A chain of indoor flying schools wants its own training drone: a small first-person-view quadcopter for 2 inch propellers on a 2S (7.4 V) pack. They run the fleet themselves and pay for every repair, and pupils crash all day, so it has to be cheap to mend. We'd build about 200 a year. Aim for roughly 130 dollars each in parts and labour, without pack and propellers. We ship without propellers, and the school fits its own after a bench test. People stay behind a net while it flies.

It has to take what they already own: 51 mm propellers for a 1.5 mm shaft with two M2 screws 5 mm apart; 450 mAh packs of 25 x 38 x 14 mm and 27 g with an XT30 plug; goggles for analogue 5.8 GHz video; 2.4 GHz radios. With propellers on, keep it within 130 mm each way seen from above and under 100 g ready to fly, with thrust of at least twice its weight at that mass. The camera must tilt by hand from 20 to 40 degrees up, for beginners and racers. It must survive a momentary 20 N down on any one motor, 50 N on an arm's tip against a wall, 150 N on its top when it lands upside down, and 50 N from the side at the camera. It also sits in a van at 60 °C, without the pack. Not every trainer can solder, so changing a broken frame must need hand tools only.

As for us: we have a mill, a lathe, a laser cutter, a press brake, and nylon powder and filament printers, none of which runs rubbery material. Outside we use moulders for plastic and rubber, a carbon plate cutter, a foundry, a circuit board assembler and the hobby dealers.

# The design

**What the crashes and the 100 g limit ask for**

At 100 g the craft weighs 0.98 N, so twice its weight is 1.96 N, or 0.49 N per rotor. The crash loads are far larger than the flight loads: 20 N on one motor is about 30 times its full thrust of 0.65 N. Crashes therefore size the structure, and repairs and 200 craft a year decide how it is made.

**Layout**

1. **Rotors at 62 mm across and 66 mm fore and aft.** With 51 mm propellers the tips clear each other by 11 and 15 mm, and the plan is 113 x 117 mm. The 130 mm limit would allow 79 mm both ways. That lengthens the lever from motor to hub from 27 to 38 mm, and raises the arm's stress under 20 N from 19 to 26 MPa for no gain. Guard rings would add mass, and the net already protects people.

2. **Pack below, electronics above.** A pack on top would need a cover that carries it, and would sit where the camera and antenna want to be. Below, it is strapped to a flat face and changed by opening one strap. The price is that the craft lands there, so a skid under the same strap takes the blows.

3. **One frame, with one cover that also clamps the board.** Four screws from below pass through the frame into the cover. Separate standoffs would add parts and a second set of screws.

**Arms that survive a wall**

4. **Two splayed struts per arm, each 2.5 mm wide and 6 mm deep.** A single 5 x 6 mm bar uses the same plastic. With 50 N sideways on its tip it sees 50 x 38.6 / 25 = 77 MPa, and breaks. On splayed struts the same blow becomes mostly push and pull: 50 / (sin 21.7° + sin 18.8°) = 72 N, or about 5 MPa, plus some bending.

5. **A downward hit bends the struts.** 20 N x 27 mm / (2 x 14.5 mm³) = 19 MPa, against the 35 MPa I allow for printed PETG along its layers. That is enough for a moment, but it is no load to leave on.

6. **PETG, filament-printed flat and solid.** Printed flat, every strut bends along its layers. PLA softens near 60 °C, which is the van; PETG holds to nearly 80 °C. Carbon plate is stronger, but it can't form the board's pocket without extra spacers, and it costs more to break. A mould of a few thousand dollars would add over ten dollars to each of 200 craft. The cost aim settles it: a spare frame is well under a dollar of filament.

**Rotors**

7. **Four bought 1103 brushless outrunners, 11000 KV, no gears.** Brushed motors are cheaper, but their brushes wear out and the school pays for that. Thrust of 0.65 N through a 51 mm disc takes 7.5 W ideally, and about 15 W at 50% efficiency. At 50,000 rpm that is 2.9 mN m, against 3 rated and 5 peak. Each shaft runs in two 1.5 x 4 x 2 mm ball bearings.

8. **Motors straight on the frame.** Four M2 x 8 screws pass through 6 mm of plastic and 2 mm into the base. At 0.06 N m each pulls about 150 N, and its 5 mm flange presses the PETG with about 10 MPa. A nylon patch locks them, because liquid thread lock cracks PETG.

**Cover and camera**

9. **PA12 nylon, powder-printed, walls mostly 2 to 3 mm.** A rubbery cover would take crashes better, but our printers don't run such material, and a rubber mould doesn't pay at this volume. Powder printing needs no supports inside the hood and is tough in every direction.

10. **Tilt by friction.** One M2 x 5 screw through each cheek clamps the 14 mm camera. At 50 N a side, friction gives 2 x 50 x 0.2 x 1.9 = 38 N mm. The 2.1 g camera, with its mass 5 mm ahead of the pivot, needs 0.1 N mm in level flight. The ends of the lens window stop it at about 15 and 47 degrees. A tilt servo would only add mass and a part to break.

**Electronics and supply**

11. **One 30 mm board for flight control and all four motors.** A separate controller and speed-controller stack needs a second board and a harness between them. This FR4 board, 1 mm thick, carries the processor, gyro, video overlay, supplies and four 6 A controllers. Four motors draw 4 x 6 = 24 A at most. The XT30 takes 30 A at peak, and the pack gives 0.45 x 75 = 34 A. The 30 A fuse guards against a dead short, not a single failed controller, so each controller has its own fast 8 A fuse. Its motor's 6 A are 75% of that rating, and a shorted controller can draw the pack's 34 A, over four times the rating.

12. **Floating on four grommets.** A 4 mm sleeve from the cover passes through each grommet to the frame, so the screw clamps plastic on plastic. The 4.5 mm grommet is held at 4 mm, an 11% squeeze however hard the screw is driven.

13. **USB on the underside.** The plug enters through an 11 x 8.8 mm window in the frame, with the pack off.

**Skid**

14. **A PA12 skid under the pack, on legs to the frame.** A bare pack would be caught between floor and frame, and a pouch crushed in a landing can catch fire. Two runners of 36 x 10 x 4 mm lie across the pack, and four legs of 2.5 x 4.5 mm stand on the frame's rim. If 150 N, as on the hood, came on one leg alone, it would see 150 / 11.25 = 13 MPa, against about 45 at which PA12 yields. The strap lies round the 2 mm web between the runners, 1 mm clear of the floor, so the skid comes off with the pack. The web is as wide as the pack, 25 mm: a narrower one could slide sideways in the strap.

**Leads**

- Motor leads lie on top of the struts under 15 mm tape, and are soldered at the board's rim. No wires go through the frame except the battery lead, whose XT30 passes an arm's window.
- A tie through the frame's rim takes the pull off the battery pads.
- Camera, transmitter and antenna stay with the cover. One five-pin plug joins them to the board.

**Making**

- Frame: filament-printed PETG.
- Cover: powder-printed PA12, with pilot holes drilled to 1.6 mm.
- Skid: powder-printed PA12.
- Flight board: made and assembled outside.
- Grip pad (1 mm EPDM) and two foam pads (2 mm): laser-cut.
- Bought: motors, camera, transmitter, receiver, antenna, grommets, screws, ties, tape, strap, connectors.

**Assembly**

1. Stick on the grip pad, screw on the motors, and thread the strap and lead tie while the pocket is open.
2. Solder the battery lead and receiver to the board, add the grommets and set it down.
3. Solder and tape the motor leads, and draw the lead tie tight.
4. Wire the camera and transmitter to the video plug, and fit the camera in the cover. Feed the antenna's plug in through its port, snap it on the transmitter, stick the transmitter in, and tie the coax to the fin.
5. Lower the cover, drive four screws from below, and push in the video plug through the left window.
6. Strap on the pack with the skid under it, and plug it in last. Test with propellers off.

**Service**

To change a frame, take off the pack and cover, cut the four tapes and the lead tie, and undo the motor screws. Motors and board lift off as one harness.

**Check against the brief**

| Target | Verdict |
|---|---|
| Within 130 mm each way | Met: 113 x 117 mm |
| Under 100 g | To be tested: 85 g estimated without propellers, of which the bought parts are about 61 g, the frame, cover and board some 20 g, and the skid 4 g. That leaves 15 g for four propellers |
| Thrust twice the weight | To be tested: 4 x 0.65 = 2.6 N estimated, 2.6 times the weight at 100 g |
| 20 N on a motor | To be tested: the frame sees 19 MPa of the 35 allowed, but the motor's small bearings are unproven |
| 50 N on a tip | To be tested: about 5 MPa of push and pull in the struts, but the sideways bending must still be worked out and added |
| 150 N on top | To be tested: first yield estimated at 270 N. The antenna stands above the cover and bends first |
| 50 N at the camera's side | To be tested: first yield estimated at 140 N |
| Tilt 20 to 40 degrees | Met: about 15 to 47 |
| 60 °C in the van | To be tested: PETG and PA12 keep their shape, but the motor screws' grip on the PETG may relax |
| Frame change without soldering | Met with hand tools: only screws, tapes and a tie hold the soldered harness, and its XT30, 5.2 x 10.2 mm, passes a window over 20 mm wide |
| The school's packs, propellers, goggles and radios | Met for packs (25 x 38 x 14 mm, XT30), propellers (1.5 mm shaft, two M2 screws 5 mm apart) and goggles (analogue 5.8 GHz); the receiver must be bought to match the radios' protocol |
| 130 dollars | Not costed; served by printing without moulds, one board and dealers' motors. The assembled board, the bought parts and the labour must be priced before release |

**Weak spots**

- The nylon cover is stiffer than rubber and will crack in a fast crash. Its crest is weakest, at an estimated 90 N sideways.
- The lens stands partly proud of the cover at any tilt.
- The skid guards best on a flat floor. An edge that strikes a runner between its legs bends it into the pack, by an estimated 0.4 mm at 50 N. This stays open: the runners must be made deeper than 4 mm.
- A new motor needs soldering; plugs would add mass and crowd the board.
- The board may shed about 15 W at full throttle. Over both faces that is 0.9 W/cm², too much to hold without a strong draught, so the losses must be worked out, and cooler transistors or a heat sink chosen, before release. Its cooling, and the motors' heat into the PETG, must be measured on the first craft.

**Open points**

What the table and the weak spots leave open holds up the release, and so do these two:

- Drop tests, on a flat floor and on edges, must prove that the skid stays in place and keeps the blows off the pouches.
- A failed controller can end in a fire, and the pack has no protection of its own. The 8 A fuses must be tested on the hot board, to carry 6 A and to blow before a failed controller burns.

design.py (build123d, millimetres) builds the pieces and their assembly, and ends with product, the parts list, where each made piece names the folder of its shop programs. Its other words: bodies: what moves as one, the first standing still; joins: how the copies of a body hold; joints: a tree, each at 0 in the pose drawn; holds_by: the pair that keeps a setting, or hand, or load; flexible: thin and springy; stops: copies that meet at the end of a range; cables: drawn only; order: each copy with the way it comes from, and how far; show: about six seconds of the product at work; in_place: wound, tied or threaded where it sits; yearly: how many are made in a year; spec: the ratings, loads, sizes and flows of such a product; drives: what moves each axis; balances: it walks, flies, swims or balances. Part 1 of 2:

FILE: design.py
import math

from build123d import *


UP = (Align.CENTER, Align.CENTER, Align.MIN)
DOWN = (Align.CENTER, Align.CENTER, Align.MAX)
SIDES = (1, -1)
DIAMOND = -45  # board, battery and the frame's middle are turned so that a corner points forward (-y)
M2, M2_CLEAR, M2_PITCH = 2, 2.4, 0.4
MOTOR_SCREW, STACK_SCREW, CAMERA_SCREW = 8, 12, 5  # lengths
FLANGE_D = 5  # of the motor screws: tightened to 0.06 N m, they press the plastic with 10 MPa
PILOT, LEAD_IN, STACK_PITCH = 1.6, 0.3, 0.9  # the stack screws form their own thread in the canopy's ears
PLUG_GRIP = 0.02  # by so much a plug is tight in its socket

# Frame
MOTOR_X, MOTOR_Y = 31, 33  # 90 mm diagonal, for 51 mm propellers
FRAME_DEPTH, STRUT_WIDTH, FRAME_CHAMFER = 6, 2.5, 0.3
TIP_X, TIP_Y = 38.5, 41.5
SHOULDER = 9  # from a pad's tip to where its struts begin
WAIST_X, WAIST_Y = 24.5, 27  # notches between the arms
TIP_RADIUS, SHOULDER_RADIUS, WAIST_RADIUS, WINDOW_RADIUS = 1.5, 5, 5, 2.5
PAD_BACK = 6  # a pad's inner edge, from the shaft
MIDDLE = 36
POCKET, POCKET_FLOOR, POCKET_ROUND, STACK_BOSS = 30, 1.5, 1, 8  # room for the board's lower parts and solder joints
STACK_PATTERN = 25.5  # whoop board standard
SPARE_PATTERN, SPARE_BOSS = 20, 4.6  # 20 x 20 board standard
SPARE_HOLE, SPARE_DEPTH = 1.8, 3  # an M2 screw bites in it
HEAD_BORE, HEAD_BORE_DEPTH = 4.4, 2.4  # the stack screws' heads lie sunk above the battery
MOTOR_CIRCLE = 9  # 11xx motor standard, 4 x M2
SHAFT_RELIEF = 4.2
POST_SEAT_D, POST_SEAT_DEPTH = 4.6, 0.6  # for the canopy's posts, with room for the scatter of both prints
SLOT_LENGTH, SLOT_WIDTH = 13, 2  # for the strap, straight above the pack's flanks
USB_WINDOW, USB_WINDOW_ROUND = (11, 8.8), 1  # for a Micro-B plug's body, 10.6 x 8.5 at most by the USB standard
USB_ROOF = (4.3, 2.1)  # where the window undercuts rim and boss it closes in at a slope that prints without support
USB_ROOM, BULK_ROOM = (9, 3.9), (2.4, 3)  # reliefs in the spare bosses beside socket and capacitors: the board floats on its grommets
RELIEF_ROUND, BULK_ROOM_DEPTH = 0.5, 1.2
LEAD_TIE_AT, TIE_HOLE = (6, -3.3), (1.5, 2.4)  # u and z: the battery leads are tied to the rear left rim

# Canopy; from here on, heights are above the frame's top face
# It is of tough sintered nylon with walls of 2 to 3, as the printers take no soft TPU
EAR_D, EAR_TOP, EAR_BLEND = 6.2, 8.5, 10
POST_D, POST_BORE = 4, 2.2  # a sleeve from each ear through its grommet to the frame, so that the screw clamps all round
RAIL_OUTSIDE, RAIL_INSIDE, RAIL_BOTTOM = 31, 26.2, 4.8
RAIL_CORNER, RAIL_ROUND = 6, 1
SHELL = [  # level sections: z, y of the nose, the left flank as (x, y), y of the tail
    (7, -19.5, [(4.5, -16), (10.2, -10.3), (14.5, 1), (13, 8), (6, 14.6), (3, 17.3)], 19.3),
    (9.5, -16.3, [(4.5, -14.8), (9.2, -9.8), (12, 0.5), (11, 8.7), (6, 13.8), (3, 15.4)], 16.1),
    (13, -14.5, [(4.5, -13.4), (8.4, -9), (10, 0), (9.6, 9), (6, 13.2), (3, 14.7)], 15.2),
    (17.5, -14, [(4.7, -13), (8.4, -8.5), (9.5, 0), (9.2, 8.5), (6, 13), (3, 14.6)], 15.1),
    (21.5, -13.2, [(5, -12.2), (8.4, -7.6), (9.3, 0), (8.7, 7.5), (5.7, 12), (2.8, 14.3)], 15),
    (25, -12.2, [(5.2, -11.1), (8.4, -6.9), (9.2, -0.5), (7.4, 6), (4.1, 10), (2.4, 13.5)], 15),
    (28.5, -10.3, [(5.2, -9.5), (8.3, -5.7), (9, -0.5), (6.1, 4.2), (2.9, 8.7), (2.1, 13.5)], 15.3),
    (31.5, -8.3, [(4.9, -7.6), (7.7, -4.5), (7.9, -0.3), (4.8, 3.3), (2.4, 8.2), (2.1, 14)], 16.7),
    (34, -6.4, [(3.9, -5.9), (6.2, -3.6), (6.1, -0.4), (3.3, 2.9), (1.9, 8), (2, 14.5)], 17.8),
    (36, -5, [(2.4, -4.7), (3.9, -3.2), (3.4, -0.8), (1.5, 2.6), (1.2, 8), (1.6, 14.5)], 18),
    (37, -4.2, [(1, -4), (1.4, -3.1), (1, -1), (0.5, 2.5), (0.5, 8), (1, 14.2)], 17.2),
]
ROOM = [  # the same for the inside
    (6, -15, [(3.8, -13), (8, -8.6), (12.5, 1), (11, 6.5), (5, 11.5), (2.6, 12.8)], 13.2),
    (9.5, -13, [(3.6, -11.6), (6.8, -8), (9.4, 0.5), (8.7, 7.5), (5, 10.9), (2.6, 12)], 12.3),
    (13, -11.8, [(3.5, -10.7), (6.3, -7.4), (7.7, 0), (7.5, 7.8), (5, 10.5), (2.6, 11.5)], 11.8),
    (17.5, -11.3, [(3.5, -10.3), (6.3, -7.2), (7.4, 0), (7.3, 7.7), (4.8, 10.4), (2.5, 11.5)], 11.8),
    (21.5, -11, [(3.7, -10), (6.4, -6.8), (7.2, 0), (6.5, 6.6), (3.9, 9.7), (2, 11)], 11.5),
    (25, -10, [(3.9, -9.2), (6.5, -6), (7.1, -0.5), (5.2, 4.8), (2.4, 7.7), (1.2, 8.8)], 9.3),
    (28.5, -8.2, [(3.8, -7.6), (6.3, -4.8), (6.6, -0.8), (3.9, 2.8), (1.8, 4.4), (0.9, 5)], 5.2),
    (30.5, -6.7, [(3.5, -6.1), (5.5, -3.9), (5.4, -0.9), (2.9, 1.5), (1.4, 2.3), (0.7, 2.6)], 2.7),
]
SIDE_WINDOW = [(2, 4), (10.5, 12.5), (-0.5, 17.3), (-8.6, 18.8), (-11.2, 4)]  # y, z
TOP_WINDOW = [(0.5, 27.7), (3.5, 26), (4.5, 21.5), (7.7, 21), (7.2, 25.8), (3.7, 29.8), (1.2, 29.8)]
NOSE_WINDOW = [(0, 17.8), (-4, 10), (0, 8.3), (4, 10)]  # x, z
RIM_ROUND = 0.35  # of the windows
WINDOW_ROUND, SIDE_WINDOW_ROUND, WINDOW_INNER = 1, 2, 3.5  # the side windows leave a spine of this half width
CHEEK_D, CHEEK_X, CHEEK_THICK, CHEEK_ROUND, CHEEK_PAD_D = 7, 9.7, 1.8, 0.3, 5

# Camera: 14 mm nano standard, M2 at each side
PIVOT_Y, PIVOT_Z = -1, 23.5
TILT = 45
TILT_LOW, TILT_HIGH = 15, 47
CASE, CASE_DEPTH, CASE_ROUND, CASE_THREAD = 14, 6, 2.5, 3.3
BARREL_D, LENS_D, GLASS_D = 8, 13, 9.5
LENS_BACK, LENS_FACE, GLASS_SEAT = 7, 11.5, 10  # from the pivot
LENS_CHAMFER, BEZEL = 0.3, 0.4
CAMERA_PLAY = 0.3

# Antenna and the tie that clamps it to the fin
COAX_D, COAX_X, COAX_Y, COAX_FOOT, COAX_RISE = 1.4, -1.8, 14, 27, 10
GROOVE_WIDTH = 1.8  # open, in the fin's right flank: the coax is laid in from the side
PORT_D, PORT_LENGTH, PORT_Z, PORT_LEAN = 3.2, 11, 24.5, 50  # under the groove, for the coax's U.FL plug to pass
COAX_BEND, ANTENNA_LEAN = 20, 25
DIPOLE = [(1.3, 1.5), (6, 1.5), (6.5, 2.3), (23, 2.3), (27, 1.3), (48, 1.3)]  # along the whip, radius
TIE_Z, TIE_WIDTH, TIE_THICK = 30, 2, 1
TIE_Y, NECK_LENGTH, NECK_WIDTH, TIE_HEAD = 12, 6.5, 4, (1.8, 3, 3)

# Motor, 1103 outrunner; heights are above its foot
BELL_D, RING_BOTTOM, RING_TOP = 14, 3.3, 8.5
RING_BORE = 12.8  # the ring's wall carries the flux from magnet to magnet
RIM_BORE, RIM_TOP, HUB_BOTTOM, HUB_TOP = 11.6, 10.8, 9.8, 11.9
HUB_LENGTH, HUB_WIDTH, SPOKE_WIDTH, SPOKE_BLEND = 8.8, 4.8, 1.1, 1.5
BELL_CHAMFER, PROP_SINK = 0.3, 2.6
PROP_SCREWS = 5  # T-mount standard: two M2 beside a 1.5 mm shaft
SHAFT_D, SHAFT_TOP = 1.5, 18.5
BASE_D, BASE_THICK, BASE_LOBE, BASE_BLEND = 13, 2.4, 4, 1  # a cross of four lobes, and a fifth under the leads
TUBE_D, TUBE_SEAT_D, TUBE_BORE, TUBE_TOP = 5, 5.8, 3.2, 8.4
STATOR_D, STATOR_HEIGHT, STATOR_Z, TEETH = 11, 3, 4.6, 9
YOKE_D, TOOTH_WIDTH, SHOE_START, SHOE_WIDTH = 6.1, 1, 5, 3
COIL_START, COIL_WIDTHS, COIL_HEAD = 3.1, (1.9, 3.1), 1.1
POLES, MAGNET_ARC, MAGNET_HEIGHT, AIR_GAP = 12, 25, 3.6, 0.2
BEARING_D, BEARING_WIDTH, INNER_RING_D, BEARING_Z = 4, 2, 2.3, 0.9  # 681X-ZZ
SHIM, CLIP_D, GROOVE_D = 0.3, 3, 1.2
SLEEVE_END, SLEEVE_WIDTH, SLEEVE_THICK, SLEEVE_Z = 11.5, 3.6, 1.7, 1.3

# Flight board; its own x and y (u, v) point at the front left and the rear left motor
BOARD, BOARD_THICK, BOARD_Z = 30, 1, 1.5
NOTCH_D, HORN = 5, 0.2  # open corner notches, whose horns reach this far past the screw
GROMMET_D, GROMMET_HEIGHT, GROMMET_ROOM = 6.2, 4.5, 4  # drawn free; the ear squeezes it by 11%
PHASE_EDGE, PHASE_PADS = 13.6, (-7.7, -4.9, -2.1)  # on each edge in turn
BATTERY_PADS = [(-1, 13.1), (-5.7, 13.1)]  # plus, minus
RADIO_PADS = [(-13.7, v) for v in (-1, -3, -5, -7)]  # RX, TX, ground, 5 V
USB_AT, USB_HEIGHT = (4, -12.6), 4.9  # an upright Micro-B socket on the underside
BULK_EDGE, BULK_PLACES = 11.9, (3.4, 7)  # the pack rail's 0805 capacitors, on the underside at two opposite edges
PROCESSOR_AT, PROCESSOR = (0, 0), (7, 7, 0.6)  # UFQFPN48
SOCKET_AT, SOCKET, SOCKET_PINS = (11.2, 3.7), (2.9, 7, 4.25), 5  # JST SH standard, 1 mm pitch
PLUG, PLUG_DEPTH = (1.9, 6, 4.4), 3.4

# Transmitter and receiver
FOAM, FOAM_THICK = 8, 2
TRANSMITTER, RECEIVER, MODULE_THICK = 14, 10, 0.8
SEAT_Y, TRANSMITTER_Z = 10, 11.5  # the transmitter stands on a flat in the canopy's tail, in the draught of the windows
RECEIVER_Y = -1  # the receiver lies on the processor
SHIELD, SHIELD_HEIGHT = 9, 1.2
UFL_AT, UFL_D, UFL_HEIGHT = (COAX_X, 5.7), 2, 2  # U.FL standard

# Battery, 2S 450 mAh, with its plug and strap
BATTERY, BATTERY_ROUND = (25, 38, 14), 2  # two pouches of 7 x 25 x 35 and their tabs
XT30, XT30_NOSE, XT30_WALL, XT30_PINS = (5.2, 9, 10.2), 5, 0.6, 5  # XT30U standard
XT30_AT = (-30, 4)  # the pair lies free beside the pack, on its leads
BALANCE_PLUG, BALANCE_PITCH = (4.1, 7.5, 9.8), 2.5  # JST XH standard, 3 pins
BALANCE_V, BALANCE_Z = 12, -12  # it is tucked against the flank behind the skid's leg, its leads under the strap
GRIP, GRIP_THICK, PAD_ROUND = (18, 32), 1, 1
STRAP_WIDTH, STRAP_THICK = 12, 1

# Skid: two runners across the pack, with legs that stand on the frame's rim
SKID_DEPTH, SKID_RUNNER, SKID_V, SKID_CHAMFER = 4, 10, 12, 1
SKID_WEB, SKID_WEB_ROUND = 2, 1  # joins the runners, as wide as the pack; the strap lies round it, clear of the floor
SKID_LEG, SKID_LEG_V = (2.5, 4.5), 9.25  # between the strap and the balance plug, outside the balance leads

# Wires and their tape
PHASE_WIRE, SIGNAL_WIRE, BALANCE_WIRE, BATTERY_WIRE = 0.9, 0.8, 1, 1.8
TAPE_WIDTH, TAPE_THICK, TAPE_START = 15, 0.2, 5
PAST_EAR = -11.5  # along the board's edge, where the motor leads have come round the ear

UNDERSIDE = SKID_DEPTH + BATTERY[2] + GRIP_THICK
DECK = UNDERSIDE + FRAME_DEPTH  # the frame's top face above the floor
EAR_RADIUS = STACK_PATTERN / math.sqrt(2)
STRUT_ANGLE = math.degrees(math.atan2(TIP_Y - WAIST_Y, TIP_X - SHOULDER))
BOARD_TOP = BOARD_Z + BOARD_THICK
PACK_SIDE, PACK_END = BATTERY[0] / 2, BATTERY[1] / 2
PACK_Z = -FRAME_DEPTH - GRIP_THICK - BATTERY[2] / 2


def make_frame():
    arm = [(WAIST_X, 0), (TIP_X, TIP_Y - SHOULDER), (TIP_X, TIP_Y), (TIP_X - SHOULDER, TIP_Y), (0, WAIST_Y)]
    half = arm + [(-x, y) for x, y in arm[-2:0:-1]]
    between_pads = (MOTOR_X + MOTOR_Y) * math.sqrt(2) - 2 * PAD_BACK
    with BuildSketch() as windows:
        Polygon(*half, *[(-x, -y) for x, y in half], align=None)
        offset(amount=-STRUT_WIDTH, kind=Kind.INTERSECTION)
        Rectangle(MIDDLE, MIDDLE, rotation=DIAMOND, mode=Mode.SUBTRACT)
        Rectangle(between_pads, between_pads, rotation=DIAMOND, mode=Mode.INTERSECT)
        fillet(windows.vertices(), WINDOW_RADIUS)
    with BuildPart() as frame:
        with BuildSketch() as star:
            Polygon(*half, *[(-x, -y) for x, y in half], align=None)
            corners = star.vertices().sort_by_distance((0, 0, 0))
            for some, radius in ((corners[:4], WAIST_RADIUS), (corners[4:12], SHOULDER_RADIUS), (corners[12:], TIP_RADIUS)):
                fillet([star.vertices().sort_by_distance(corner)[0] for corner in some], radius)
            add(windows.sketch, mode=Mode.SUBTRACT)
        extrude(amount=FRAME_DEPTH)
        chamfer(frame.edges().group_by(Axis.Z)[0] + frame.edges().group_by(Axis.Z)[-1], FRAME_CHAMFER)

        with BuildSketch(Plane.XY.offset(POCKET_FLOOR)) as pocket:
            Rectangle(POCKET, POCKET, rotation=DIAMOND)
            with PolarLocations(EAR_RADIUS, 4):
                Circle(STACK_BOSS / 2, mode=Mode.SUBTRACT)
            with PolarLocations(SPARE_PATTERN / math.sqrt(2), 4):
                Circle(SPARE_BOSS / 2, mode=Mode.SUBTRACT)
            fillet(pocket.vertices(), POCKET_ROUND)
        extrude(amount=FRAME_DEPTH, mode=Mode.SUBTRACT)

        with BuildSketch():
            with GridLocations(2 * MOTOR_X, 2 * MOTOR_Y, 2, 2):
                Circle(SHAFT_RELIEF / 2)
                with PolarLocations(MOTOR_CIRCLE / 2, 4):
                    Circle(M2_CLEAR / 2)
            with PolarLocations(PACK_SIDE + SLOT_WIDTH / 2, 2, DIAMOND):
                RectangleRounded(SLOT_WIDTH, SLOT_LENGTH, SLOT_WIDTH / 4)
        extrude(amount=FRAME_DEPTH, mode=Mode.SUBTRACT)
        middle = Plane.XY.rotated((0, 0, DIAMOND))
        for z, size in ((0, USB_WINDOW), (POCKET_FLOOR, USB_WINDOW), (FRAME_DEPTH, USB_ROOF)):
            with BuildSketch(middle.offset(z)), Locations(USB_AT):
                RectangleRounded(*size, USB_WINDOW_ROUND)
        loft(ruled=True, mode=Mode.SUBTRACT)
        with BuildSketch(middle), Locations(USB_AT):
            RectangleRounded(*USB_ROOM, RELIEF_ROUND)
        extrude(amount=FRAME_DEPTH, mode=Mode.SUBTRACT)
        with BuildSketch(middle.offset(FRAME_DEPTH)), Locations([(side * BULK_EDGE, side * BULK_PLACES[-1]) for side in SIDES]):
            RectangleRounded(*BULK_ROOM, RELIEF_ROUND)
        extrude(amount=-BULK_ROOM_DEPTH, mode=Mode.SUBTRACT)
        with Locations(middle * Pos(LEAD_TIE_AT[0], MIDDLE / 2, FRAME_DEPTH + LEAD_TIE_AT[1])), GridLocations(2 * BATTERY_WIRE + TIE_HOLE[0], 0, 2, 1):
            Box(TIE_HOLE[0], MIDDLE - POCKET, TIE_HOLE[1], align=(Align.CENTER, Align.MAX, Align.CENTER), mode=Mode.SUBTRACT)

        with Locations((0, 0, FRAME_DEPTH)):
            with PolarLocations(EAR_RADIUS, 4):
                Hole(POST_SEAT_D / 2, POST_SEAT_DEPTH)
            with PolarLocations(SPARE_PATTERN / math.sqrt(2), 4):
                Hole(SPARE_HOLE / 2, SPARE_DEPTH)
        with Locations(Rot(180, 0, 0)), PolarLocations(EAR_RADIUS, 4):
            CounterBoreHole(M2_CLEAR / 2, HEAD_BORE / 2, HEAD_BORE_DEPTH)
    return frame.part


def level_section(z, nose, flank, tail):
    """One closed, symmetric section of the canopy."""
    points = [(x, y, z) for x, y in [(0, nose), *flank, (0, tail)]]
    half = Edge.make_spline(points, tangents=[(flank[0][0], 0, 0), (-flank[-1][0], 0, 0)], parameters=list(range(len(points))), scale=False)
    return Face(Wire([half, half.mirror(Plane.YZ)]))


def lens_plane(tilt, distance=0):
    """Square to the camera's line of sight, so far ahead of the pivot."""
    sight = Vector(0, -math.cos(math.radians(tilt)), math.sin(math.radians(tilt)))
    return Plane(Vector(0, PIVOT_Y, PIVOT_Z) + sight * distance, (1, 0, 0), sight)


def tie_outline(grow=0):
    """The fin's neck and the coax in its flank, as the tie lies round them."""
    with BuildSketch() as outline:
        with Locations((0, TIE_Y)):
            SlotOverall(NECK_LENGTH + 2 * grow, NECK_WIDTH + 2 * grow, rotation=90)
        with Locations((COAX_X, COAX_Y)):
            Circle(COAX_D / 2 + grow)
    return outline.sketch


def make_canopy():
    with BuildPart() as rails:
        with BuildSketch(Plane.XY.offset(RAIL_BOTTOM)) as plan:
            RectangleRounded(RAIL_OUTSIDE, RAIL_OUTSIDE, EAR_D / 2, rotation=DIAMOND)
            with PolarLocations(EAR_RADIUS, 4):
                Circle(EAR_D / 2)
            fillet([v for v in plan.vertices() if min(abs(v.X), abs(v.Y)) > 1], EAR_BLEND)
            RectangleRounded(RAIL_INSIDE, RAIL_INSIDE, RAIL_CORNER, rotation=DIAMOND, mode=Mode.SUBTRACT)
        extrude(amount=EAR_TOP - RAIL_BOTTOM)
        fillet(rails.edges().group_by(Axis.Z)[-1], RAIL_ROUND)
        with Locations((0, 0, GROMMET_ROOM)), PolarLocations(EAR_RADIUS, 4):
            Cylinder(EAR_D / 2, RAIL_BOTTOM - GROMMET_ROOM, align=UP)
            Cylinder(POST_D / 2, GROMMET_ROOM + POST_SEAT_DEPTH, align=DOWN)

    with BuildPart() as cheek:
        with Locations(Plane((CHEEK_X, PIVOT_Y, PIVOT_Z), z_dir=(1, 0, 0))):
            Cylinder(CHEEK_D / 2, CHEEK_THICK, align=DOWN)
            fillet(cheek.edges().sort_by(Axis.X)[-1], CHEEK_ROUND)
            Cylinder(CHEEK_PAD_D / 2, CHEEK_X - CASE / 2, align=DOWN)
        mirror(about=Plane.YZ)

    with BuildPart() as swing:  # the room that the camera's case sweeps
        with Locations((0, PIVOT_Y, PIVOT_Z)):
            Cylinder(math.hypot(CASE, CASE_DEPTH) / 2 + CAMERA_PLAY, CASE + 2 * CAMERA_PLAY, rotation=(0, 90, 0))
        fillet(swing.edges().filter_by(GeomType.CIRCLE), CASE_ROUND)

    with BuildPart() as room:
        loft([level_section(*row) for row in ROOM])
        with Locations((0, SEAT_Y, TRANSMITTER_Z)):
            Box(TRANSMITTER, TRANSMITTER, TRANSMITTER, align=(Align.CENTER, Align.MIN, Align.CENTER), mode=Mode.SUBTRACT)

    with BuildPart() as canopy:
        loft([level_section(*row) for row in SHELL])
        for distance in (CASE_DEPTH / 2, 2 * LENS_FACE):  # the ends of the lens window are the tilt's stops
            with BuildSketch(lens_plane((TILT_LOW + TILT_HIGH) / 2, distance)):
                travel = 2 * distance * math.tan(math.radians(TILT_HIGH - TILT_LOW) / 2)
                SlotCenterToCenter(travel, LENS_D + 2 * CAMERA_PLAY, rotation=90)
        loft(ruled=True, mode=Mode.SUBTRACT)
        for side in SIDES:
            with BuildSketch(Plane.YZ.offset(side * WINDOW_INNER)) as windows:
                Polygon(*SIDE_WINDOW, align=None)
                fillet(windows.vertices(), SIDE_WINDOW_ROUND)
                Polygon(*TOP_WINDOW, align=None)
                fillet([v for v in windows.vertices() if v.Y > SIDE_WINDOW[3][1]], WINDOW_ROUND)
            extrude(amount=side * EAR_RADIUS, mode=Mode.SUBTRACT)
        with BuildSketch(Plane.XZ.offset(CASE / 2)) as nose:
            Polygon(*NOSE_WINDOW, align=None)
            fillet(nose.vertices(), WINDOW_ROUND)
        extrude(amount=EAR_RADIUS, mode=Mode.SUBTRACT)
        flanks = canopy.faces().sort_by(SortBy.AREA)[-2:]
        fillet([edge for edge in flanks.edges() if abs(edge.center().X) > 0.1 and SHELL[0][0] + 0.1 < edge.center().Z < SHELL[-1][0] - 0.1], RIM_ROUND)
        add(room.part, mode=Mode.SUBTRACT)
        add(swing.part, mode=Mode.SUBTRACT)

        with BuildSketch(Plane.XY.offset(TIE_Z)):  # the tie's way through the fin and round its neck
            with Locations((0, TIE_Y - NECK_LENGTH / 2 - TIE_THICK - 2 * CAMERA_PLAY)):
                Rectangle(CASE, CASE, align=(Align.CENTER, Align.MIN))
            with Locations((0, TIE_Y)):
                SlotOverall(NECK_LENGTH, NECK_WIDTH, rotation=90, mode=Mode.SUBTRACT)
        extrude(amount=TIE_WIDTH / 2 + CAMERA_PLAY, both=True, mode=Mode.SUBTRACT)
        with BuildSketch(Plane.XY.offset(PORT_Z)), Locations((COAX_X + COAX_D / 2, COAX_Y)):
            SlotOverall(CASE, GROOVE_WIDTH, align=(Align.MAX, Align.CENTER))
        extrude(amount=PIVOT_Z, mode=Mode.SUBTRACT)
        with Locations(Pos(COAX_X, COAX_Y, PORT_Z) * Rot(-PORT_LEAN, 0, 0)):
            Cylinder(PORT_D / 2, PORT_LENGTH, mode=Mode.SUBTRACT)

        add(cheek.part)
        add(rails.part)
        with Locations((0, PIVOT_Y, PIVOT_Z)):
            Cylinder(M2_CLEAR / 2, 2 * CHEEK_X, rotation=(0, 90, 0), mode=Mode.SUBTRACT)
        with PolarLocations(EAR_RADIUS, 4):
            Cylinder(PILOT / 2, EAR_TOP, align=UP, mode=Mode.SUBTRACT)
            with Locations((0, 0, GROMMET_ROOM)):
                Cylinder(POST_BORE / 2, EAR_TOP, align=DOWN, mode=Mode.SUBTRACT)
                Cone(POST_BORE / 2, PILOT / 2, LEAD_IN, align=UP, mode=Mode.SUBTRACT)
    return canopy.part


def make_flight_board():
    with BuildPart() as board:
        with BuildSketch():
            Rectangle(BOARD, BOARD)
            Rectangle(2 * (EAR_RADIUS + HORN), 2 * (EAR_RADIUS + HORN), rotation=45, mode=Mode.INTERSECT)
            with GridLocations(STACK_PATTERN, STACK_PATTERN, 2, 2):
                Circle(NOTCH_D / 2, mode=Mode.SUBTRACT)
        extrude(amount=BOARD_THICK)
    return board.part


def make_grip_pad():
    with BuildPart() as pad:
        with BuildSketch() as outline:
            Rectangle(*GRIP)
            with Locations(USB_AT):
                Rectangle(*USB_WINDOW, mode=Mode.SUBTRACT)
            fillet(outline.vertices(), PAD_ROUND)
        extrude(amount=GRIP_THICK)
    return pad.part


def make_foam_pad():
    with BuildPart() as pad:
        with BuildSketch():
            RectangleRounded(FOAM, FOAM, PAD_ROUND)
        extrude(amount=FOAM_THICK)
    return pad.part


def make_skid():
    """Two runners joined by a web, and legs up to the frame; z = 0 is the pack's underside."""
    with BuildPart() as skid:
        with GridLocations(0, 2 * SKID_V, 1, 2):
            Box(MIDDLE, SKID_RUNNER, SKID_DEPTH, align=DOWN)
        with BuildSketch(Plane.XZ) as web:
            Rectangle(BATTERY[0], SKID_WEB, align=(Align.CENTER, Align.MAX))
            fillet(web.vertices().group_by(Axis.Y)[0], SKID_WEB_ROUND)
        extrude(amount=SKID_V, both=True)
        with GridLocations(MIDDLE - SKID_LEG[0], 2 * SKID_LEG_V, 2, 2):
            Box(*SKID_LEG, BATTERY[2] + GRIP_THICK, align=UP)
        chamfer(skid.edges().group_by(Axis.Z)[0], SKID_CHAMFER)
    return skid.part


# Bought: the motor's parts


def ring(outside, bore, bottom, top):
    with BuildPart() as part:
        with BuildSketch(Plane.XY.offset(bottom)):
            Circle(outside / 2)
            Circle(bore / 2, mode=Mode.SUBTRACT)
        extrude(amount=top - bottom)
    return part.part


def make_motor_base():
    with BuildPart() as base:
        with BuildSketch() as cross:
            SlotOverall(BASE_D, BASE_LOBE)
            SlotOverall(BASE_D, BASE_LOBE, rotation=90)
            Circle(MOTOR_CIRCLE / 2 - BASE_BLEND / 2)
            fillet([v for v in cross.vertices() if Vector(v).length < MOTOR_CIRCLE / 2 and min(v.X, v.Y) < 0], BASE_BLEND)
            with Locations(Rot(0, 0, 45)):
                Rectangle(BASE_D, BASE_LOBE, align=(Align.MIN, Align.CENTER))
            Circle(BASE_D / 2, mode=Mode.INTERSECT)
        extrude(amount=BASE_THICK)
        with PolarLocations(MOTOR_CIRCLE / 2, 4):
            Hole(M2 / 2)
        Cylinder(TUBE_SEAT_D / 2, STATOR_Z, align=UP)
        Cylinder(TUBE_D / 2, TUBE_TOP, align=UP)
        with Locations((0, 0, TUBE_TOP)):
            CounterBoreHole(TUBE_BORE / 2, BEARING_D / 2, BEARING_WIDTH)
        Cylinder(BEARING_D / 2, BEARING_Z + BEARING_WIDTH, align=UP, mode=Mode.SUBTRACT)
    return base.part


def make_stator():
    with BuildPart() as stator:
        with BuildSketch(Plane.XY.offset(STATOR_Z)):
            Circle(YOKE_D / 2)
            with PolarLocations(SHOE_START, TEETH):
                Rectangle(SHOE_START, TOOTH_WIDTH, align=(Align.MAX, Align.CENTER))
                Rectangle(1, SHOE_WIDTH, align=(Align.MIN, Align.CENTER))
            Circle(STATOR_D / 2, mode=Mode.INTERSECT)
            Circle(TUBE_D / 2, mode=Mode.SUBTRACT)
        extrude(amount=STATOR_HEIGHT)
    return stator.part


def make_coil():
    middle = STATOR_Z + STATOR_HEIGHT / 2
    with BuildPart() as coil:
        for radius, width in zip((COIL_START, SHOE_START), COIL_WIDTHS):
            with BuildSketch(Plane.YZ.offset(radius)), Locations((0, middle)):
                RectangleRounded(width, STATOR_HEIGHT + 2 * COIL_HEAD, 0.45 * width)
        loft()
        with Locations((0, 0, middle)):
            Box(STATOR_D, TOOTH_WIDTH, STATOR_HEIGHT, mode=Mode.SUBTRACT)
    return coil.part


def make_magnet():
    with BuildPart() as magnet:
        with BuildSketch(Plane.XZ), Locations((RING_BORE / 2, STATOR_Z + STATOR_HEIGHT / 2)):
            Rectangle((RING_BORE - STATOR_D) / 2 - AIR_GAP, MAGNET_HEIGHT, align=(Align.MAX, Align.CENTER))
        revolve(axis=Axis.Z, revolution_arc=MAGNET_ARC)
    return magnet.part


def make_bell_cap():
    with BuildPart() as rim:
        add(ring(BELL_D, RIM_BORE, RING_TOP, RIM_TOP))
        chamfer(rim.edges().group_by(Axis.Z)[-1], BELL_CHAMFER)
    with BuildPart() as cap:
        with BuildSketch(Plane.XY.offset(HUB_BOTTOM)) as spider:
            Ellipse(HUB_LENGTH / 2, HUB_WIDTH / 2)
            Rectangle(BELL_D, SPOKE_WIDTH)
            Rectangle(SPOKE_WIDTH, BELL_D)
            fillet([v for v in spider.vertices() if Vector(v).length < RIM_BORE / 2], SPOKE_BLEND)
        extrude(amount=HUB_TOP - HUB_BOTTOM)
        with BuildSketch(Plane.XZ):
            Polygon((0, HUB_BOTTOM), (BELL_D / 2, HUB_BOTTOM), (BELL_D / 2, RIM_TOP), (HUB_LENGTH / 2, HUB_TOP), (0, HUB_TOP), align=None)
        revolve(axis=Axis.Z, mode=Mode.INTERSECT)
        add(rim.part)
        add(ring(RING_BORE, RIM_BORE, STATOR_Z + (STATOR_HEIGHT + MAGNET_HEIGHT) / 2, RING_TOP))
        add(ring(INNER_RING_D, SHAFT_D, TUBE_TOP, HUB_BOTTOM))
        with Locations((0, 0, HUB_TOP)):
            Hole(SHAFT_D / 2)
            with GridLocations(PROP_SCREWS, 0, 2, 1):
                CounterSinkHole(M2 / 2, PROP_SINK / 2, counter_sink_angle=90)
    return cap.part


def make_shaft():
    with BuildPart() as shaft:
        Cylinder(SHAFT_D / 2, SHAFT_TOP, align=UP)
        chamfer(shaft.edges().sort_by(Axis.Z)[-1], 0.15)
        add(ring(CLIP_D, GROOVE_D, BEARING_Z - 2 * SHIM, BEARING_Z - SHIM), mode=Mode.SUBTRACT)
    return shaft.part


def make_clip():
    with BuildPart() as clip:
        add(ring(CLIP_D, GROOVE_D, BEARING_Z - 2 * SHIM, BEARING_Z - SHIM))
        Box(CLIP_D, 0.8 * GROOVE_D, CLIP_D, align=(Align.MIN, Align.CENTER, Align.MIN), mode=Mode.SUBTRACT)
    return clip.part


def make_lead_sleeve():
    with BuildPart() as sleeve:
        with BuildSketch(Plane.YZ), Locations((0, SLEEVE_Z)):
            SlotOverall(SLEEVE_WIDTH, SLEEVE_THICK)
            RectangleRounded(3 * PHASE_WIRE + 0.2, PHASE_WIRE + 0.2, 0.5, mode=Mode.SUBTRACT)
        extrude(amount=SLEEVE_END)
        Cylinder(BASE_D / 2, BASE_THICK, align=UP, mode=Mode.SUBTRACT)
    return sleeve.part


# Bought: camera, antenna, radio, battery and small parts


def make_camera_case():
    with BuildPart() as case:
        with BuildSketch():
            RectangleRounded(CASE, CASE, CASE_ROUND)
        extrude(amount=CASE_DEPTH / 2, both=True)
        Cylinder(BARREL_D / 2, LENS_BACK, align=UP)
        for side in SIDES:
            with Locations(Plane((side * CASE / 2, 0, 0), z_dir=(side, 0, 0))):
                Hole(M2 / 2, CASE_THREAD)
    return case.part


def make_lens():
    with BuildPart() as lens:
        with Locations((0, 0, LENS_BACK)):
            Cylinder(LENS_D / 2, LENS_FACE - LENS_BACK, align=UP)
        chamfer(lens.edges().filter_by(GeomType.CIRCLE), LENS_CHAMFER)
        with Locations((0, 0, LENS_FACE)):
            CounterSinkHole(GLASS_D / 2, GLASS_D / 2 + BEZEL, LENS_FACE - GLASS_SEAT, 90)
    return lens.part


def make_glass():
    with BuildPart() as glass:
        with BuildSketch(Plane.XZ):
            with BuildLine():
                rim = Polyline((0, LENS_FACE + 0.5), (0, GLASS_SEAT), (GLASS_D / 2, GLASS_SEAT), (GLASS_D / 2, LENS_FACE - 0.5))
                TangentArc(rim @ 0, rim @ 1, tangent=(1, 0))
            make_face()
        revolve(axis=Axis.Z)
    return glass.part


def whip_plane():
    """Where the coax's bend ends, looking along the whip; the coax's foot is the origin."""
    lean = math.radians(ANTENNA_LEAN)
    return Plane((0, COAX_BEND * (math.cos(lean) - 1), COAX_RISE + COAX_BEND * math.sin(lean)), (1, 0, 0), (0, -math.sin(lean), math.cos(lean)))


def make_coax():
    with BuildPart() as coax:
        with BuildLine():
            Line((0, 0, 0), (0, 0, COAX_RISE))
            TangentArc((0, 0, COAX_RISE), whip_plane().origin, tangent=(0, 0, 1))
            Line(whip_plane().origin, whip_plane().offset(DIPOLE[1][0]).origin)
        with BuildSketch():
            Circle(COAX_D / 2)
        sweep()
    return coax.part


def make_dipole():
    with BuildPart() as dipole:
        with BuildSketch(Plane.XZ) as section:
            Polygon((0, DIPOLE[1][0]), (COAX_D / 2, DIPOLE[1][0]), (COAX_D / 2, DIPOLE[0][0]), *[(r, z) for z, r in DIPOLE], (0, DIPOLE[-1][0]), align=None)
            fillet([v for v in section.vertices() if v.Y > DIPOLE[2][0] and v.X > 0], 1)
        revolve(axis=Axis.Z)
    return dipole.part


def make_cable_tie():
    with BuildPart() as tie:
        with BuildSketch():
            add(tie_outline(TIE_THICK))
            add(tie_outline(), mode=Mode.SUBTRACT)
        extrude(amount=TIE_WIDTH / 2, both=True)
        with Locations((NECK_WIDTH / 2 + 0.9 * TIE_THICK, TIE_Y - (NECK_LENGTH - NECK_WIDTH) / 2, 0)):
            Box(*TIE_HEAD, align=(Align.MIN, Align.CENTER, Align.CENTER))
    return tie.part


def make_lead_tie():
    """Through the frame's rim and round the two battery leads; y = 0 is the rim's outer face."""
    rim = (MIDDLE - POCKET) / 2
    with BuildPart() as tie:
        with BuildSketch() as loop:
            with Locations((0, -rim)):
                Rectangle(2 * BATTERY_WIRE, rim + BATTERY_WIRE, align=(Align.CENTER, Align.MIN))
            fillet(loop.vertices().group_by(Axis.Y)[-1], BATTERY_WIRE / 2 - 0.1)
            inside = loop.sketch_local
            offset(amount=TIE_THICK)
            add(inside, mode=Mode.SUBTRACT)
        extrude(amount=TIE_WIDTH / 2, both=True)
        with Locations((BATTERY_WIRE + 0.9 * TIE_THICK, 0, 0)):
            Box(*TIE_HEAD, rotation=(0, 0, 90), align=(Align.MIN, Align.MAX, Align.CENTER))
    return tie.part


def make_tape():
    """Round a strut and the three leads on top of it; along x."""
    bundle = 1.5 * PHASE_WIRE + 0.1
    with BuildPart() as tape:
        with BuildSketch(Plane.YZ) as section:
            half = [(STRUT_WIDTH / 2, -FRAME_DEPTH), (STRUT_WIDTH / 2, -1), (bundle, 0), (bundle, PHASE_WIRE + 0.1)]
            inside = Polygon(*half, *[(-y, z) for y, z in reversed(half)], align=None)
            offset(amount=TAPE_THICK)
            add(inside, mode=Mode.SUBTRACT)
        extrude(amount=TAPE_WIDTH / 2, both=True)
    return tape.part


def make_grommet():
    with BuildPart() as grommet:
        add(ring(GROMMET_D, POST_D, 0, GROMMET_HEIGHT))
        chamfer(grommet.edges().filter_by(GeomType.CIRCLE), LEAD_IN)
        add(ring(GROMMET_D, NOTCH_D, BOARD_Z, BOARD_TOP), mode=Mode.SUBTRACT)
    return grommet.part


def block(size, round_off=0):
    with BuildPart() as part:
        Box(*size, align=UP)
        if round_off:
            fillet(part.edges(), round_off)
    return part.part


def make_socket():
    with BuildPart() as socket:
        Box(*SOCKET, align=UP)
        with Locations((0, 0, SOCKET[2] - PLUG_DEPTH)):
            Box(PLUG[0] - PLUG_GRIP, PLUG[1] - PLUG_GRIP, PLUG_DEPTH, align=UP, mode=Mode.SUBTRACT)
    return socket.part


def make_transmitter():
    with BuildPart() as transmitter:
        with BuildSketch():
            RectangleRounded(TRANSMITTER, TRANSMITTER, 1)
        extrude(amount=MODULE_THICK)
        with Locations((0, 0, MODULE_THICK)):
            Box(SHIELD, SHIELD, SHIELD_HEIGHT, align=UP)
            with Locations(UFL_AT):
                Cylinder(UFL_D / 2, UFL_HEIGHT, align=UP)
    return transmitter.part


def make_receiver():
    with BuildPart() as receiver:
        with BuildSketch():
            RectangleRounded(RECEIVER, RECEIVER, 1)
        extrude(amount=MODULE_THICK)
        with Locations((0, 0, MODULE_THICK)):
            Box(4, 4, 0.9, align=UP)  # radio chip
            with Locations((0, RECEIVER / 2 - 1.3)):
                Box(5, 2, 1.2, align=UP)  # ceramic aerial
    return receiver.part


def make_xt30(shroud):
    """One half of the battery connector, along y from the joint: the battery's half has the nose, the craft's the shroud."""
    with BuildPart() as half:
        with BuildSketch(Plane.XZ) as section:
            Rectangle(XT30[0], XT30[2])
            fillet(section.vertices().group_by(Axis.Y)[0], XT30[0] / 2 - 0.2)  # the round side is minus
        extrude(amount=-XT30[1] if shroud else XT30[1])
        with BuildSketch(Plane.XZ):
            add(section.sketch_local)
            offset(amount=-XT30_WALL - shroud * PLUG_GRIP / 2)
        extrude(amount=-XT30_NOSE, mode=Mode.SUBTRACT if shroud else Mode.ADD)
    return half.part


def make_balance_plug():
    """Along y; the leads come in at y = 0, and the charger's pins at the other end."""
    with BuildPart() as plug:
        Box(*BALANCE_PLUG, align=(Align.MIN, Align.MIN, Align.CENTER))
        with Locations(Plane((BALANCE_PLUG[0] / 2, BALANCE_PLUG[1], 0), (0, 0, 1), (0, 1, 0))), GridLocations(BALANCE_PITCH, 0, 3, 1):
            Box(1, 1, BALANCE_PLUG[1] / 2, align=DOWN, mode=Mode.SUBTRACT)
    return plug.part


def make_strap():
    """Over the frame's floor, straight down both flanks of the pack, over its balance leads and round the skid's web; z = 0 is the frame's top face."""
    top, bottom, over_leads = POCKET_FLOOR - FRAME_DEPTH, PACK_Z - BATTERY[2] / 2 - SKID_WEB, PACK_SIDE + BALANCE_WIRE
    spread = BALANCE_PITCH + BALANCE_WIRE / 2
    with BuildPart() as strap:
        with BuildSketch(Plane.XZ) as loop:
            Polygon((-PACK_SIDE, top), (-PACK_SIDE, bottom), (PACK_SIDE, bottom), (PACK_SIDE, bottom + BATTERY_ROUND + 0.1), (over_leads, BALANCE_Z - spread),
                    (over_leads, BALANCE_Z + spread), (PACK_SIDE, -FRAME_DEPTH), (PACK_SIDE, top), align=None)
            fillet(loop.vertices().group_by(Axis.Y)[0], SKID_WEB_ROUND)
            inside = loop.sketch_local
            offset(amount=STRAP_THICK)
            add(inside, mode=Mode.SUBTRACT)
        extrude(amount=STRAP_WIDTH / 2, both=True)
    return strap.part


def make_flange_screw(length):
    """Button head with a flange and a hexagon socket, as ISO 7380-2 but M2."""
    with BuildPart() as screw:
        Cylinder(1.8, 1.3, align=UP)
        fillet(screw.edges().sort_by(Axis.Z)[-1], 0.8)
        Cylinder(FLANGE_D / 2, 0.4, align=UP)
        Cylinder(M2 / 2, length, align=DOWN)
        chamfer(screw.edges().sort_by(Axis.Z)[0], 0.24)
        with BuildSketch(Plane.XY.offset(1.3)):
            RegularPolygon(0.65, 6, major_radius=False)
        extrude(amount=-0.9, mode=Mode.SUBTRACT)
    return screw.part


def make_pan_screw(length):
    """Pan head with a cross recess, as ISO 7045 M2."""
    with BuildPart() as screw:
        Cylinder(2, 1.6, align=UP)
        fillet(screw.edges().sort_by(Axis.Z)[-1], 0.9)
        Cylinder(M2 / 2, length, align=DOWN)
        chamfer(screw.edges().sort_by(Axis.Z)[0], 0.24)
        with BuildSketch(Plane.XY.offset(1.6)):
            Rectangle(2, 0.45)
            Rectangle(0.45, 2)
        extrude(amount=-0.9, mode=Mode.SUBTRACT)
    return screw.part


# Places

ON_DECK = Pos(0, 0, DECK)
ON_BOARD = ON_DECK * Rot(0, 0, DIAMOND)  # u, v and the height above the frame
FROM_BELOW = Rot(180, 0, 0)
CAMERA = ON_DECK * lens_plane(TILT).location
ANTENNA = ON_DECK * Pos(COAX_X, COAX_Y, COAX_FOOT)
IN_TAIL = ON_DECK * Pos(0, SEAT_Y, TRANSMITTER_Z) * Rot(90, 0, 0)
ON_PROCESSOR = ON_DECK * Pos(0, RECEIVER_Y, BOARD_TOP + PROCESSOR[2])
ON_FLOOR = ON_BOARD * Pos(*XT30_AT, XT30[0] / 2 - DECK) * Rot(0, 90, 0)
ARMS = {  # side in x, side in y, where the leads leave (the base's own 45), how the bell stands
    "front left": (1, -1, 135, 35),
    "front right": (-1, -1, 45, 150),
    "rear right": (-1, 1, -45, 165),
    "rear left": (1, 1, -135, 55),
}
BASES = [ON_DECK * Pos(sx * MOTOR_X, sy * MOTOR_Y) * Rot(0, 0, leads - 45) for sx, sy, leads, _ in ARMS.values()]
BELLS = [ON_DECK * Pos(sx * MOTOR_X, sy * MOTOR_Y) * Rot(0, 0, turn) for sx, sy, _, turn in ARMS.values()]
BEARINGS = (BEARING_Z, TUBE_TOP - BEARING_WIDTH)
EARS = PolarLocations(EAR_RADIUS, 4).locations


def on_strut(along, across=0, z=0):
    """A place on the rear left arm's rear strut: along its middle line from the tail, and across it outward."""
    return (Pos(0, WAIST_Y) * Rot(0, 0, STRUT_ANGLE) * Pos(along, across - STRUT_WIDTH / 2, z)).position

TAPE_MIDDLE = on_strut(TAPE_START + TAPE_WIDTH / 2)
TAPES = [ON_DECK * Pos(sx * TAPE_MIDDLE.X, sy * TAPE_MIDDLE.Y) * Rot(0, 0, sx * sy * STRUT_ANGLE) for sx, sy, *_ in ARMS.values()]

if __name__ == "__main__":
    base, stator, coil, magnet, cap, shaft, clip = make_motor_base(), make_stator(), make_coil(), make_magnet(), make_bell_cap(), make_shaft(), make_clip()
    rotor_ring, washer = ring(BELL_D, RING_BORE, RING_BOTTOM, RING_TOP), ring(INNER_RING_D + 0.2, SHAFT_D, BEARING_Z - SHIM, BEARING_Z)
    outer_ring, inner_ring = ring(BEARING_D, INNER_RING_D + 0.4, 0, BEARING_WIDTH), ring(INNER_RING_D, SHAFT_D, 0, BEARING_WIDTH)
    sleeve, tape, grommet, foam = make_lead_sleeve(), make_tape(), make_grommet(), make_foam_pad()
    motor_screw, stack_screw, camera_screw = make_flange_screw(MOTOR_SCREW), make_pan_screw(STACK_SCREW), make_pan_screw(CAMERA_SCREW)
    assembly = Compound(children=[
        Pos(0, 0, UNDERSIDE) * make_frame(),  # Frame-1
        ON_DECK * make_canopy(),  # Canopy-1
        ON_BOARD * Pos(0, 0, BOARD_Z) * make_flight_board(),  # Flight board-1
        ON_BOARD * Pos(0, 0, -FRAME_DEPTH - GRIP_THICK) * make_grip_pad(),  # Grip pad-1
        *[place * foam for place in (ON_PROCESSOR, IN_TAIL)],  # Foam pad
        *[place * base for place in BASES],  # Motor base
        *[place * stator for place in BASES],  # Stator
        *[place * Rot(0, 0, 360 / TEETH * k) * coil for place in BASES for k in range(TEETH)],  # Coil
        *[place * Pos(0, 0, z) * outer_ring for place in BASES for z in BEARINGS],  # Bearing outer ring
        *[place * Rot(0, 0, 45) * sleeve for place in BASES],  # Lead sleeve
        *[place * cap for place in BELLS],  # Bell cap
        *[place * rotor_ring for place in BELLS],  # Rotor ring
        *[place * Rot(0, 0, 360 / POLES * k) * magnet for place in BELLS for k in range(POLES)],  # Rotor magnet
        *[place * shaft for place in BELLS],  # Motor shaft
        *[place * Pos(0, 0, z) * inner_ring for place in BELLS for z in BEARINGS],  # Bearing inner ring
        *[place * washer for place in BELLS],  # Shaft washer
        *[place * clip for place in BELLS],  # Shaft clip
        *[place * Rot(0, 0, 90 * k) * Pos(MOTOR_CIRCLE / 2, 0, -FRAME_DEPTH) * FROM_BELOW * motor_screw for place in BASES for k in range(4)],  # Motor screw
        *[place * tape for place in TAPES],  # Tape wrap
        *[ON_DECK * ear * grommet for ear in EARS],  # Grommet
        *[Pos(0, 0, UNDERSIDE + HEAD_BORE_DEPTH) * ear * FROM_BELOW * stack_screw for ear in EARS],  # Stack screw
        ON_BOARD * Pos(*PROCESSOR_AT, BOARD_TOP) * block(PROCESSOR),  # Processor-1
        ON_BOARD * Pos(*SOCKET_AT, BOARD_TOP) * make_socket(),  # Video socket-1
        ON_BOARD * Pos(*SOCKET_AT, BOARD_TOP + SOCKET[2] - PLUG_DEPTH) * block(PLUG),  # Video plug-1
        IN_TAIL * Pos(0, 0, FOAM_THICK) * make_transmitter(),  # Video transmitter-1
        ON_PROCESSOR * Pos(0, 0, FOAM_THICK) * Rot(0, 0, 180) * make_receiver(),  # Receiver-1
        CAMERA * make_camera_case(),  # Camera-1
        CAMERA * make_lens(),  # Lens-1
        CAMERA * make_glass(),  # Lens glass-1
        *[CAMERA * Pos(side * CHEEK_X, 0, 0) * Rot(0, side * 90, 0) * camera_screw for side in SIDES],  # Camera screw
        ANTENNA * make_coax(),  # Antenna coax-1
        ANTENNA * whip_plane().location * make_dipole(),  # Antenna dipole-1
        ON_DECK * Pos(0, 0, TIE_Z) * make_cable_tie(),  # Cable tie-1
        ON_BOARD * Pos(LEAD_TIE_AT[0], MIDDLE / 2, LEAD_TIE_AT[1]) * make_lead_tie(),  # Lead tie-1
        ON_BOARD * Pos(0, 0, SKID_DEPTH - DECK) * make_skid(),  # Skid-1
        ON_BOARD * Pos(0, 0, SKID_DEPTH - DECK) * block(BATTERY, BATTERY_ROUND),  # Battery-1
        ON_BOARD * Pos(PACK_SIDE, BALANCE_V, BALANCE_Z) * make_balance_plug(),  # Balance plug-1
        ON_FLOOR * make_xt30(False),  # Battery socket-1
        ON_FLOOR * make_xt30(True),  # Battery plug-1
        ON_BOARD * make_strap(),  # Battery strap-1
    ])


# Wiring


def wire(d, colour, points, leaves=None, arrives=None, end_body="frame"):
    """A cable through the points; at each it heads from the one before to the one after, and at its ends as told."""
    points = [Vector(p) for p in points]
    steps = [(b - a).normalized() for a, b in zip(points, points[1:])]
    ways = [Vector(leaves or steps[0]), *[a + b for a, b in zip(steps, steps[1:])], Vector(arrives or steps[-1])]
    bodies = ["frame"] * (len(points) - 1) + [end_body]
    return {"d": d, "finish": f"{colour} rubber", "through": [[body, list(p), list(way.normalized())] for body, p, way in zip(bodies, points, ways)]}


def on_board(u, v, z=0):
    """A direction in the board's axes."""
    return tuple(Vector(u, v, z).rotate(Axis.Z, DIAMOND))


def at(place, *points):
    return [(place * Pos(*p)).position for p in points]


def phase_lead(arm, k):
    """Lead k of a motor: out of its sleeve, under the tape, round the ear and along the board's edge to its pad."""
    sx, sy = ARMS[arm][:2]
    side, low = (k - 1) * PHASE_WIRE, PHASE_WIRE / 2 + 0.05
    pad = sorted(-sx * sy * t for t in PHASE_PADS)[k]
    on_sleeve = lambda r: (Pos(MOTOR_X, MOTOR_Y) * Rot(0, 0, -135) * Pos(r, side, SLEEVE_Z)).position
    on_edge = lambda t, out, z: (Rot(0, 0, DIAMOND) * Pos(t, out, z)).position
    out, run = RAIL_OUTSIDE / 2 + 1.6, BOARD_TOP + low + k * PHASE_WIRE
    if sy > 0:  # the rear leads lie on the frame, under the battery's
        out, run = out + (k - 1) * PHASE_WIRE, 2 * low
    points = [on_sleeve(BASE_D / 2), on_sleeve(SLEEVE_END - 0.6), on_sleeve(SLEEVE_END + 0.3),
              (20.2 + 0.8 * side, 26.5 + 0.4 * side, 1.4), (21.2 + side, 31.3, 1.2),
              *[on_strut(TAPE_START + along, -side, low) for along in (TAPE_WIDTH + 0.6, TAPE_WIDTH - 0.6, 1, 0)],
              (1.6 + 0.7 * side, 24.6, (low + run) / 2), *[on_edge(t, out, run) for t in (PAST_EAR, pad - 3.5)[:1 + (pad > PAST_EAR + 5)]],
              on_edge(pad - 0.3, BOARD / 2, BOARD_TOP + low + 0.1), on_edge(pad, PHASE_EDGE, BOARD_TOP + low)]
    return wire(PHASE_WIRE, "black", [(sx * Vector(p).X, sy * Vector(p).Y, DECK + Vector(p).Z) for p in points])


def on_transmitter(x, z):
    return at(IN_TAIL, (x, z, FOAM_THICK + MODULE_THICK))


def harness_lead(pin, colour, way, end, arrives=(0, 1, 0), end_body="frame"):
    """From a pin of the video plug, in a loop that lets the plug be pulled before the canopy is lifted."""
    start = at(ON_BOARD, (SOCKET_AT[0], SOCKET_AT[1] + pin - (SOCKET_PINS + 1) / 2, BOARD_TOP + SOCKET[2] - PLUG_DEPTH + PLUG[2]))
    return wire(SIGNAL_WIRE, colour, start + at(ON_DECK, *way) + end, ABOVE, arrives, end_body)


def on_camera(x):
    return at(CAMERA, (x, -1, -CASE_DEPTH / 2))


def radio_lead(k, colour):
    """From its pad, over the regulator to the receiver's right edge."""
    (u, v), top = RADIO_PADS[k], FOAM_THICK + MODULE_THICK + SIGNAL_WIRE / 2
    points = at(ON_BOARD, (u, v, BOARD_TOP + SIGNAL_WIRE / 2), (u + 2.3, v, BOARD_TOP + 1.9)) + at(ON_PROCESSOR, (-6.8, 4.4 - 1.8 * k, top), (1 - RECEIVER / 2, 3.5 - 1.5 * k, top))
    return wire(SIGNAL_WIRE, colour, points, on_board(1, 0, 1), (1, 0, 0))


def on_xt30(pole, half):
    """Where a lead ends: pole is 1 for plus, half is 1 for the craft's."""
    return at(ON_FLOOR, (0, half * XT30[1], pole * XT30_PINS / 2))


def battery_lead(pole, colour, loop, tail):
    """From its pad out under the rail, down the rear left window through the tie, and round the pack's end to the XT30."""
    tied = (LEAD_TIE_AT[0] - pole * BATTERY_WIRE / 2, (MIDDLE + BATTERY_WIRE) / 2, LEAD_TIE_AT[1])
    points = at(ON_BOARD, (*BATTERY_PADS[pole < 0], BOARD_TOP + BATTERY_WIRE / 2), *loop, tied, *tail) + on_xt30(pole, 1)
    return wire(BATTERY_WIRE, colour, points, on_board(0.2, 1), on_board(0, -1))


def pack_lead(pole, colour, loop):
    points = at(ON_BOARD, (-PACK_SIDE, 4.5 - PACK_END + pole, PACK_Z + 4), *loop) + on_xt30(pole, -1)
    return wire(BATTERY_WIRE, colour, points, on_board(-1, -0.2), on_board(0, 1))


def balance_lead(k, colour):
    """From the pack's end round its corner, and under the strap to the balance plug; k is -1, 0 or 1."""
    tucked = PACK_SIDE + BALANCE_WIRE / 2
    plan = [(PACK_SIDE - 3.5, -PACK_END), (tucked, -PACK_END - 0.5), (PACK_SIDE + 2.7, 3 - PACK_END), (tucked + 0.3, -9.5),
            *[(tucked, share * STRAP_WIDTH / 2) for share in (-1, 0, 0.8)], (PACK_SIDE + BALANCE_PLUG[0] / 2, BALANCE_V)]
    return wire(BALANCE_WIRE, colour, at(ON_BOARD, *[(u, v, BALANCE_Z + k * BALANCE_PITCH) for u, v in plan]), on_board(1, -0.6), on_board(0, 1))


RED, YELLOW, GREEN = "#c8251c", "#d9bc1c", "#1d8a6e"
ABOVE, BELOW = [0, 0, 1], [0, 0, -1]
SIGHT = tuple(lens_plane(TILT).z_dir)
EDGE = TRANSMITTER / 2 - 1.2  # the transmitter's rows of pads
CABLES = [
    *[phase_lead(arm, k) for arm in ARMS for k in range(3)],
    battery_lead(1, RED, [(0.5, 17.3, 3.6), (3.6, 19.6, 1.5)], [(3.5, 20.1, -9.1), (-1.1, 20.1, -13.4), (-15, 20.4, -18.3), (-24, 19.3, -21.8)]),
    battery_lead(-1, "black", [(-3.5, 18, 4.2), (1.4, 21, 4.2), (5.7, 20.3, 1.8)], [(5.5, 20.2, -9.4), (-0.6, 20.1, -15.5), (-16, 21.4, -20.8), (-28, 20.7, -22.5)]),
    pack_lead(1, RED, [(-19, -14, -12.3), (-25.6, -11.3, -19.2)]),
    pack_lead(-1, "black", [(-21, -16, -12.8), (-29.5, -12, -20.1)]),
    *[balance_lead(k, colour) for k, colour in ((1, RED), (0, "black"), (-1, "black"))],
    harness_lead(1, RED, [(7.8, -5.5, 11), (5.3, -2, 11.5), (5.4, 2.5, 9)], on_transmitter(EDGE, -3)),
    harness_lead(2, "black", [(8.8, -4.9, 11.5), (6.6, -1, 12.3), (6, 3, 10.5)], on_transmitter(EDGE, -1.5)),
    harness_lead(3, YELLOW, [(9, -5.2, 12.7), (4, -4.4, 14.2), (-1.6, -4.1, 14.2), (-3.9, -7.6, 12.6), (-1.7, -9.5, 9.8), (2.2, -6.8, 8.7), (4, 1, 8)], on_transmitter(EDGE, -4.5)),
    harness_lead(4, GREEN, [(10, -3, 12), (6.2, 0.7, 14.7), (6.1, 3, 18), (6.4, 4.9, 23.1), (3.9, 6.3, 24.5), (1.1, 6.8, 22.6)], at(IN_TAIL, (1, EDGE, FOAM_THICK + MODULE_THICK + SIGNAL_WIRE / 2)), BELOW),
    harness_lead(5, YELLOW, [(13, -2, 11.7), (11.7, 1.8, 12.9), (6.6, 3.4, 12.9), (2, 3.3, 16.5)], on_camera(1.2), SIGHT, "camera"),
    wire(SIGNAL_WIRE, RED, on_transmitter(-EDGE, -3) + at(ON_DECK, (-5.3, 2.5, 9.3), (-2.2, 0.7, 11.9), (0, 2.2, 16.5)) + on_camera(0), (0, -1, 0), SIGHT, "camera"),
    wire(SIGNAL_WIRE, "black", on_transmitter(-EDGE, -1.5) + at(ON_DECK, (-5.6, 2.4, 10.5), (-3.5, 0.8, 12.5), (-1.1, 2.1, 17.5)) + on_camera(-1.2), (0, -1, 0), SIGHT, "camera"),
    *[radio_lead(k, colour) for k, colour in enumerate((YELLOW, "white", "black", RED))],
    wire(COAX_D, "#b9775a", at(IN_TAIL, (COAX_X, UFL_AT[1] + UFL_D / 2, FOAM_THICK + MODULE_THICK + UFL_HEIGHT / 2))
         + at(ON_DECK, *[(COAX_X, y, z) for y, z in ((6.9, 20.5), (8.8, 22.2), (11.4, 23), (13.3, 24.7), (COAX_Y, COAX_FOOT))]), ABOVE, ABOVE),
]

MOTOR = "brushless outrunner motor 1103 11000KV 2S 6 A, 9 slots 12 poles"
CAMERA_UNIT = "nano FPV camera 14 x 14 with brass M2 bushes, 1200 TVL, 5 V 0.5 W"
ANTENNA_UNIT = "5.8 GHz sleeve dipole antenna, U.FL"
PACK = "LiPo battery 2S 7.4 V 450 mAh 75C with JST XH balance lead"


def names(piece, count, first=0):
    return [f"{piece}-{first + k + 1}" for k in range(count)]


def motor_parts(parts, motor):
    return [name for piece, count in parts.items() for name in names(piece, count, motor * count)]


def m2_thread(start, end):
    return {"male": False, "d": M2, "pitch": M2_PITCH, "from": list(start), "to": list(end)}


FIXED = {"Motor base": 1, "Stator": 1, "Coil": TEETH, "Bearing outer ring": 2, "Lead sleeve": 1}
TURNING = {"Bell cap": 1, "Rotor ring": 1, "Rotor magnet": POLES, "Motor shaft": 1, "Bearing inner ring": 2, "Shaft washer": 1, "Shaft clip": 1}
ROTORS = [f"rotor {arm}" for arm in ARMS]

product = {
    "name": "2 inch 3D printed FPV quadcopter",
    "yearly": 200,
    "pieces": {
        "Frame": {"folder": "frame", "material": "PETG", "finish": "#1c1c1e plastic"},
        "Canopy": {"folder": "canopy", "material": "PA12", "finish": "#d21f14 plastic"},
        "Flight board": {"folder": "flight_board", "material": "FR4", "finish": "black plastic"},
        "Grip pad": {"folder": "grip_pad", "material": "rubber EPDM", "finish": "black rubber"},
        "Foam pad": {"folder": "foam_pad", "material": "foam", "finish": "dark grey plastic"},
        "Skid": {"folder": "skid", "material": "PA12", "finish": "#d21f14 plastic"},
        "Motor base": {"bought": MOTOR, "material": "aluminium 6061-T6", "finish": "#202022 paint", "grams": 0.7,
                       "threads": [m2_thread(p.position, p.position + (0, 0, BASE_THICK)) for p in PolarLocations(MOTOR_CIRCLE / 2, 4)]},
        "Stator": {"bought": MOTOR, "material": "electrical steel M270-35A", "finish": "#44502c paint", "grams": 0.8},
        "Coil": {"bought": MOTOR, "material": "copper", "finish": "copper", "grams": 0.08},
        "Bearing outer ring": {"bought": MOTOR, "material": "bearing steel 100Cr6", "finish": "steel", "grams": 0.08},
        "Lead sleeve": {"bought": MOTOR, "material": "rubber", "finish": "black rubber", "grams": 0.02},
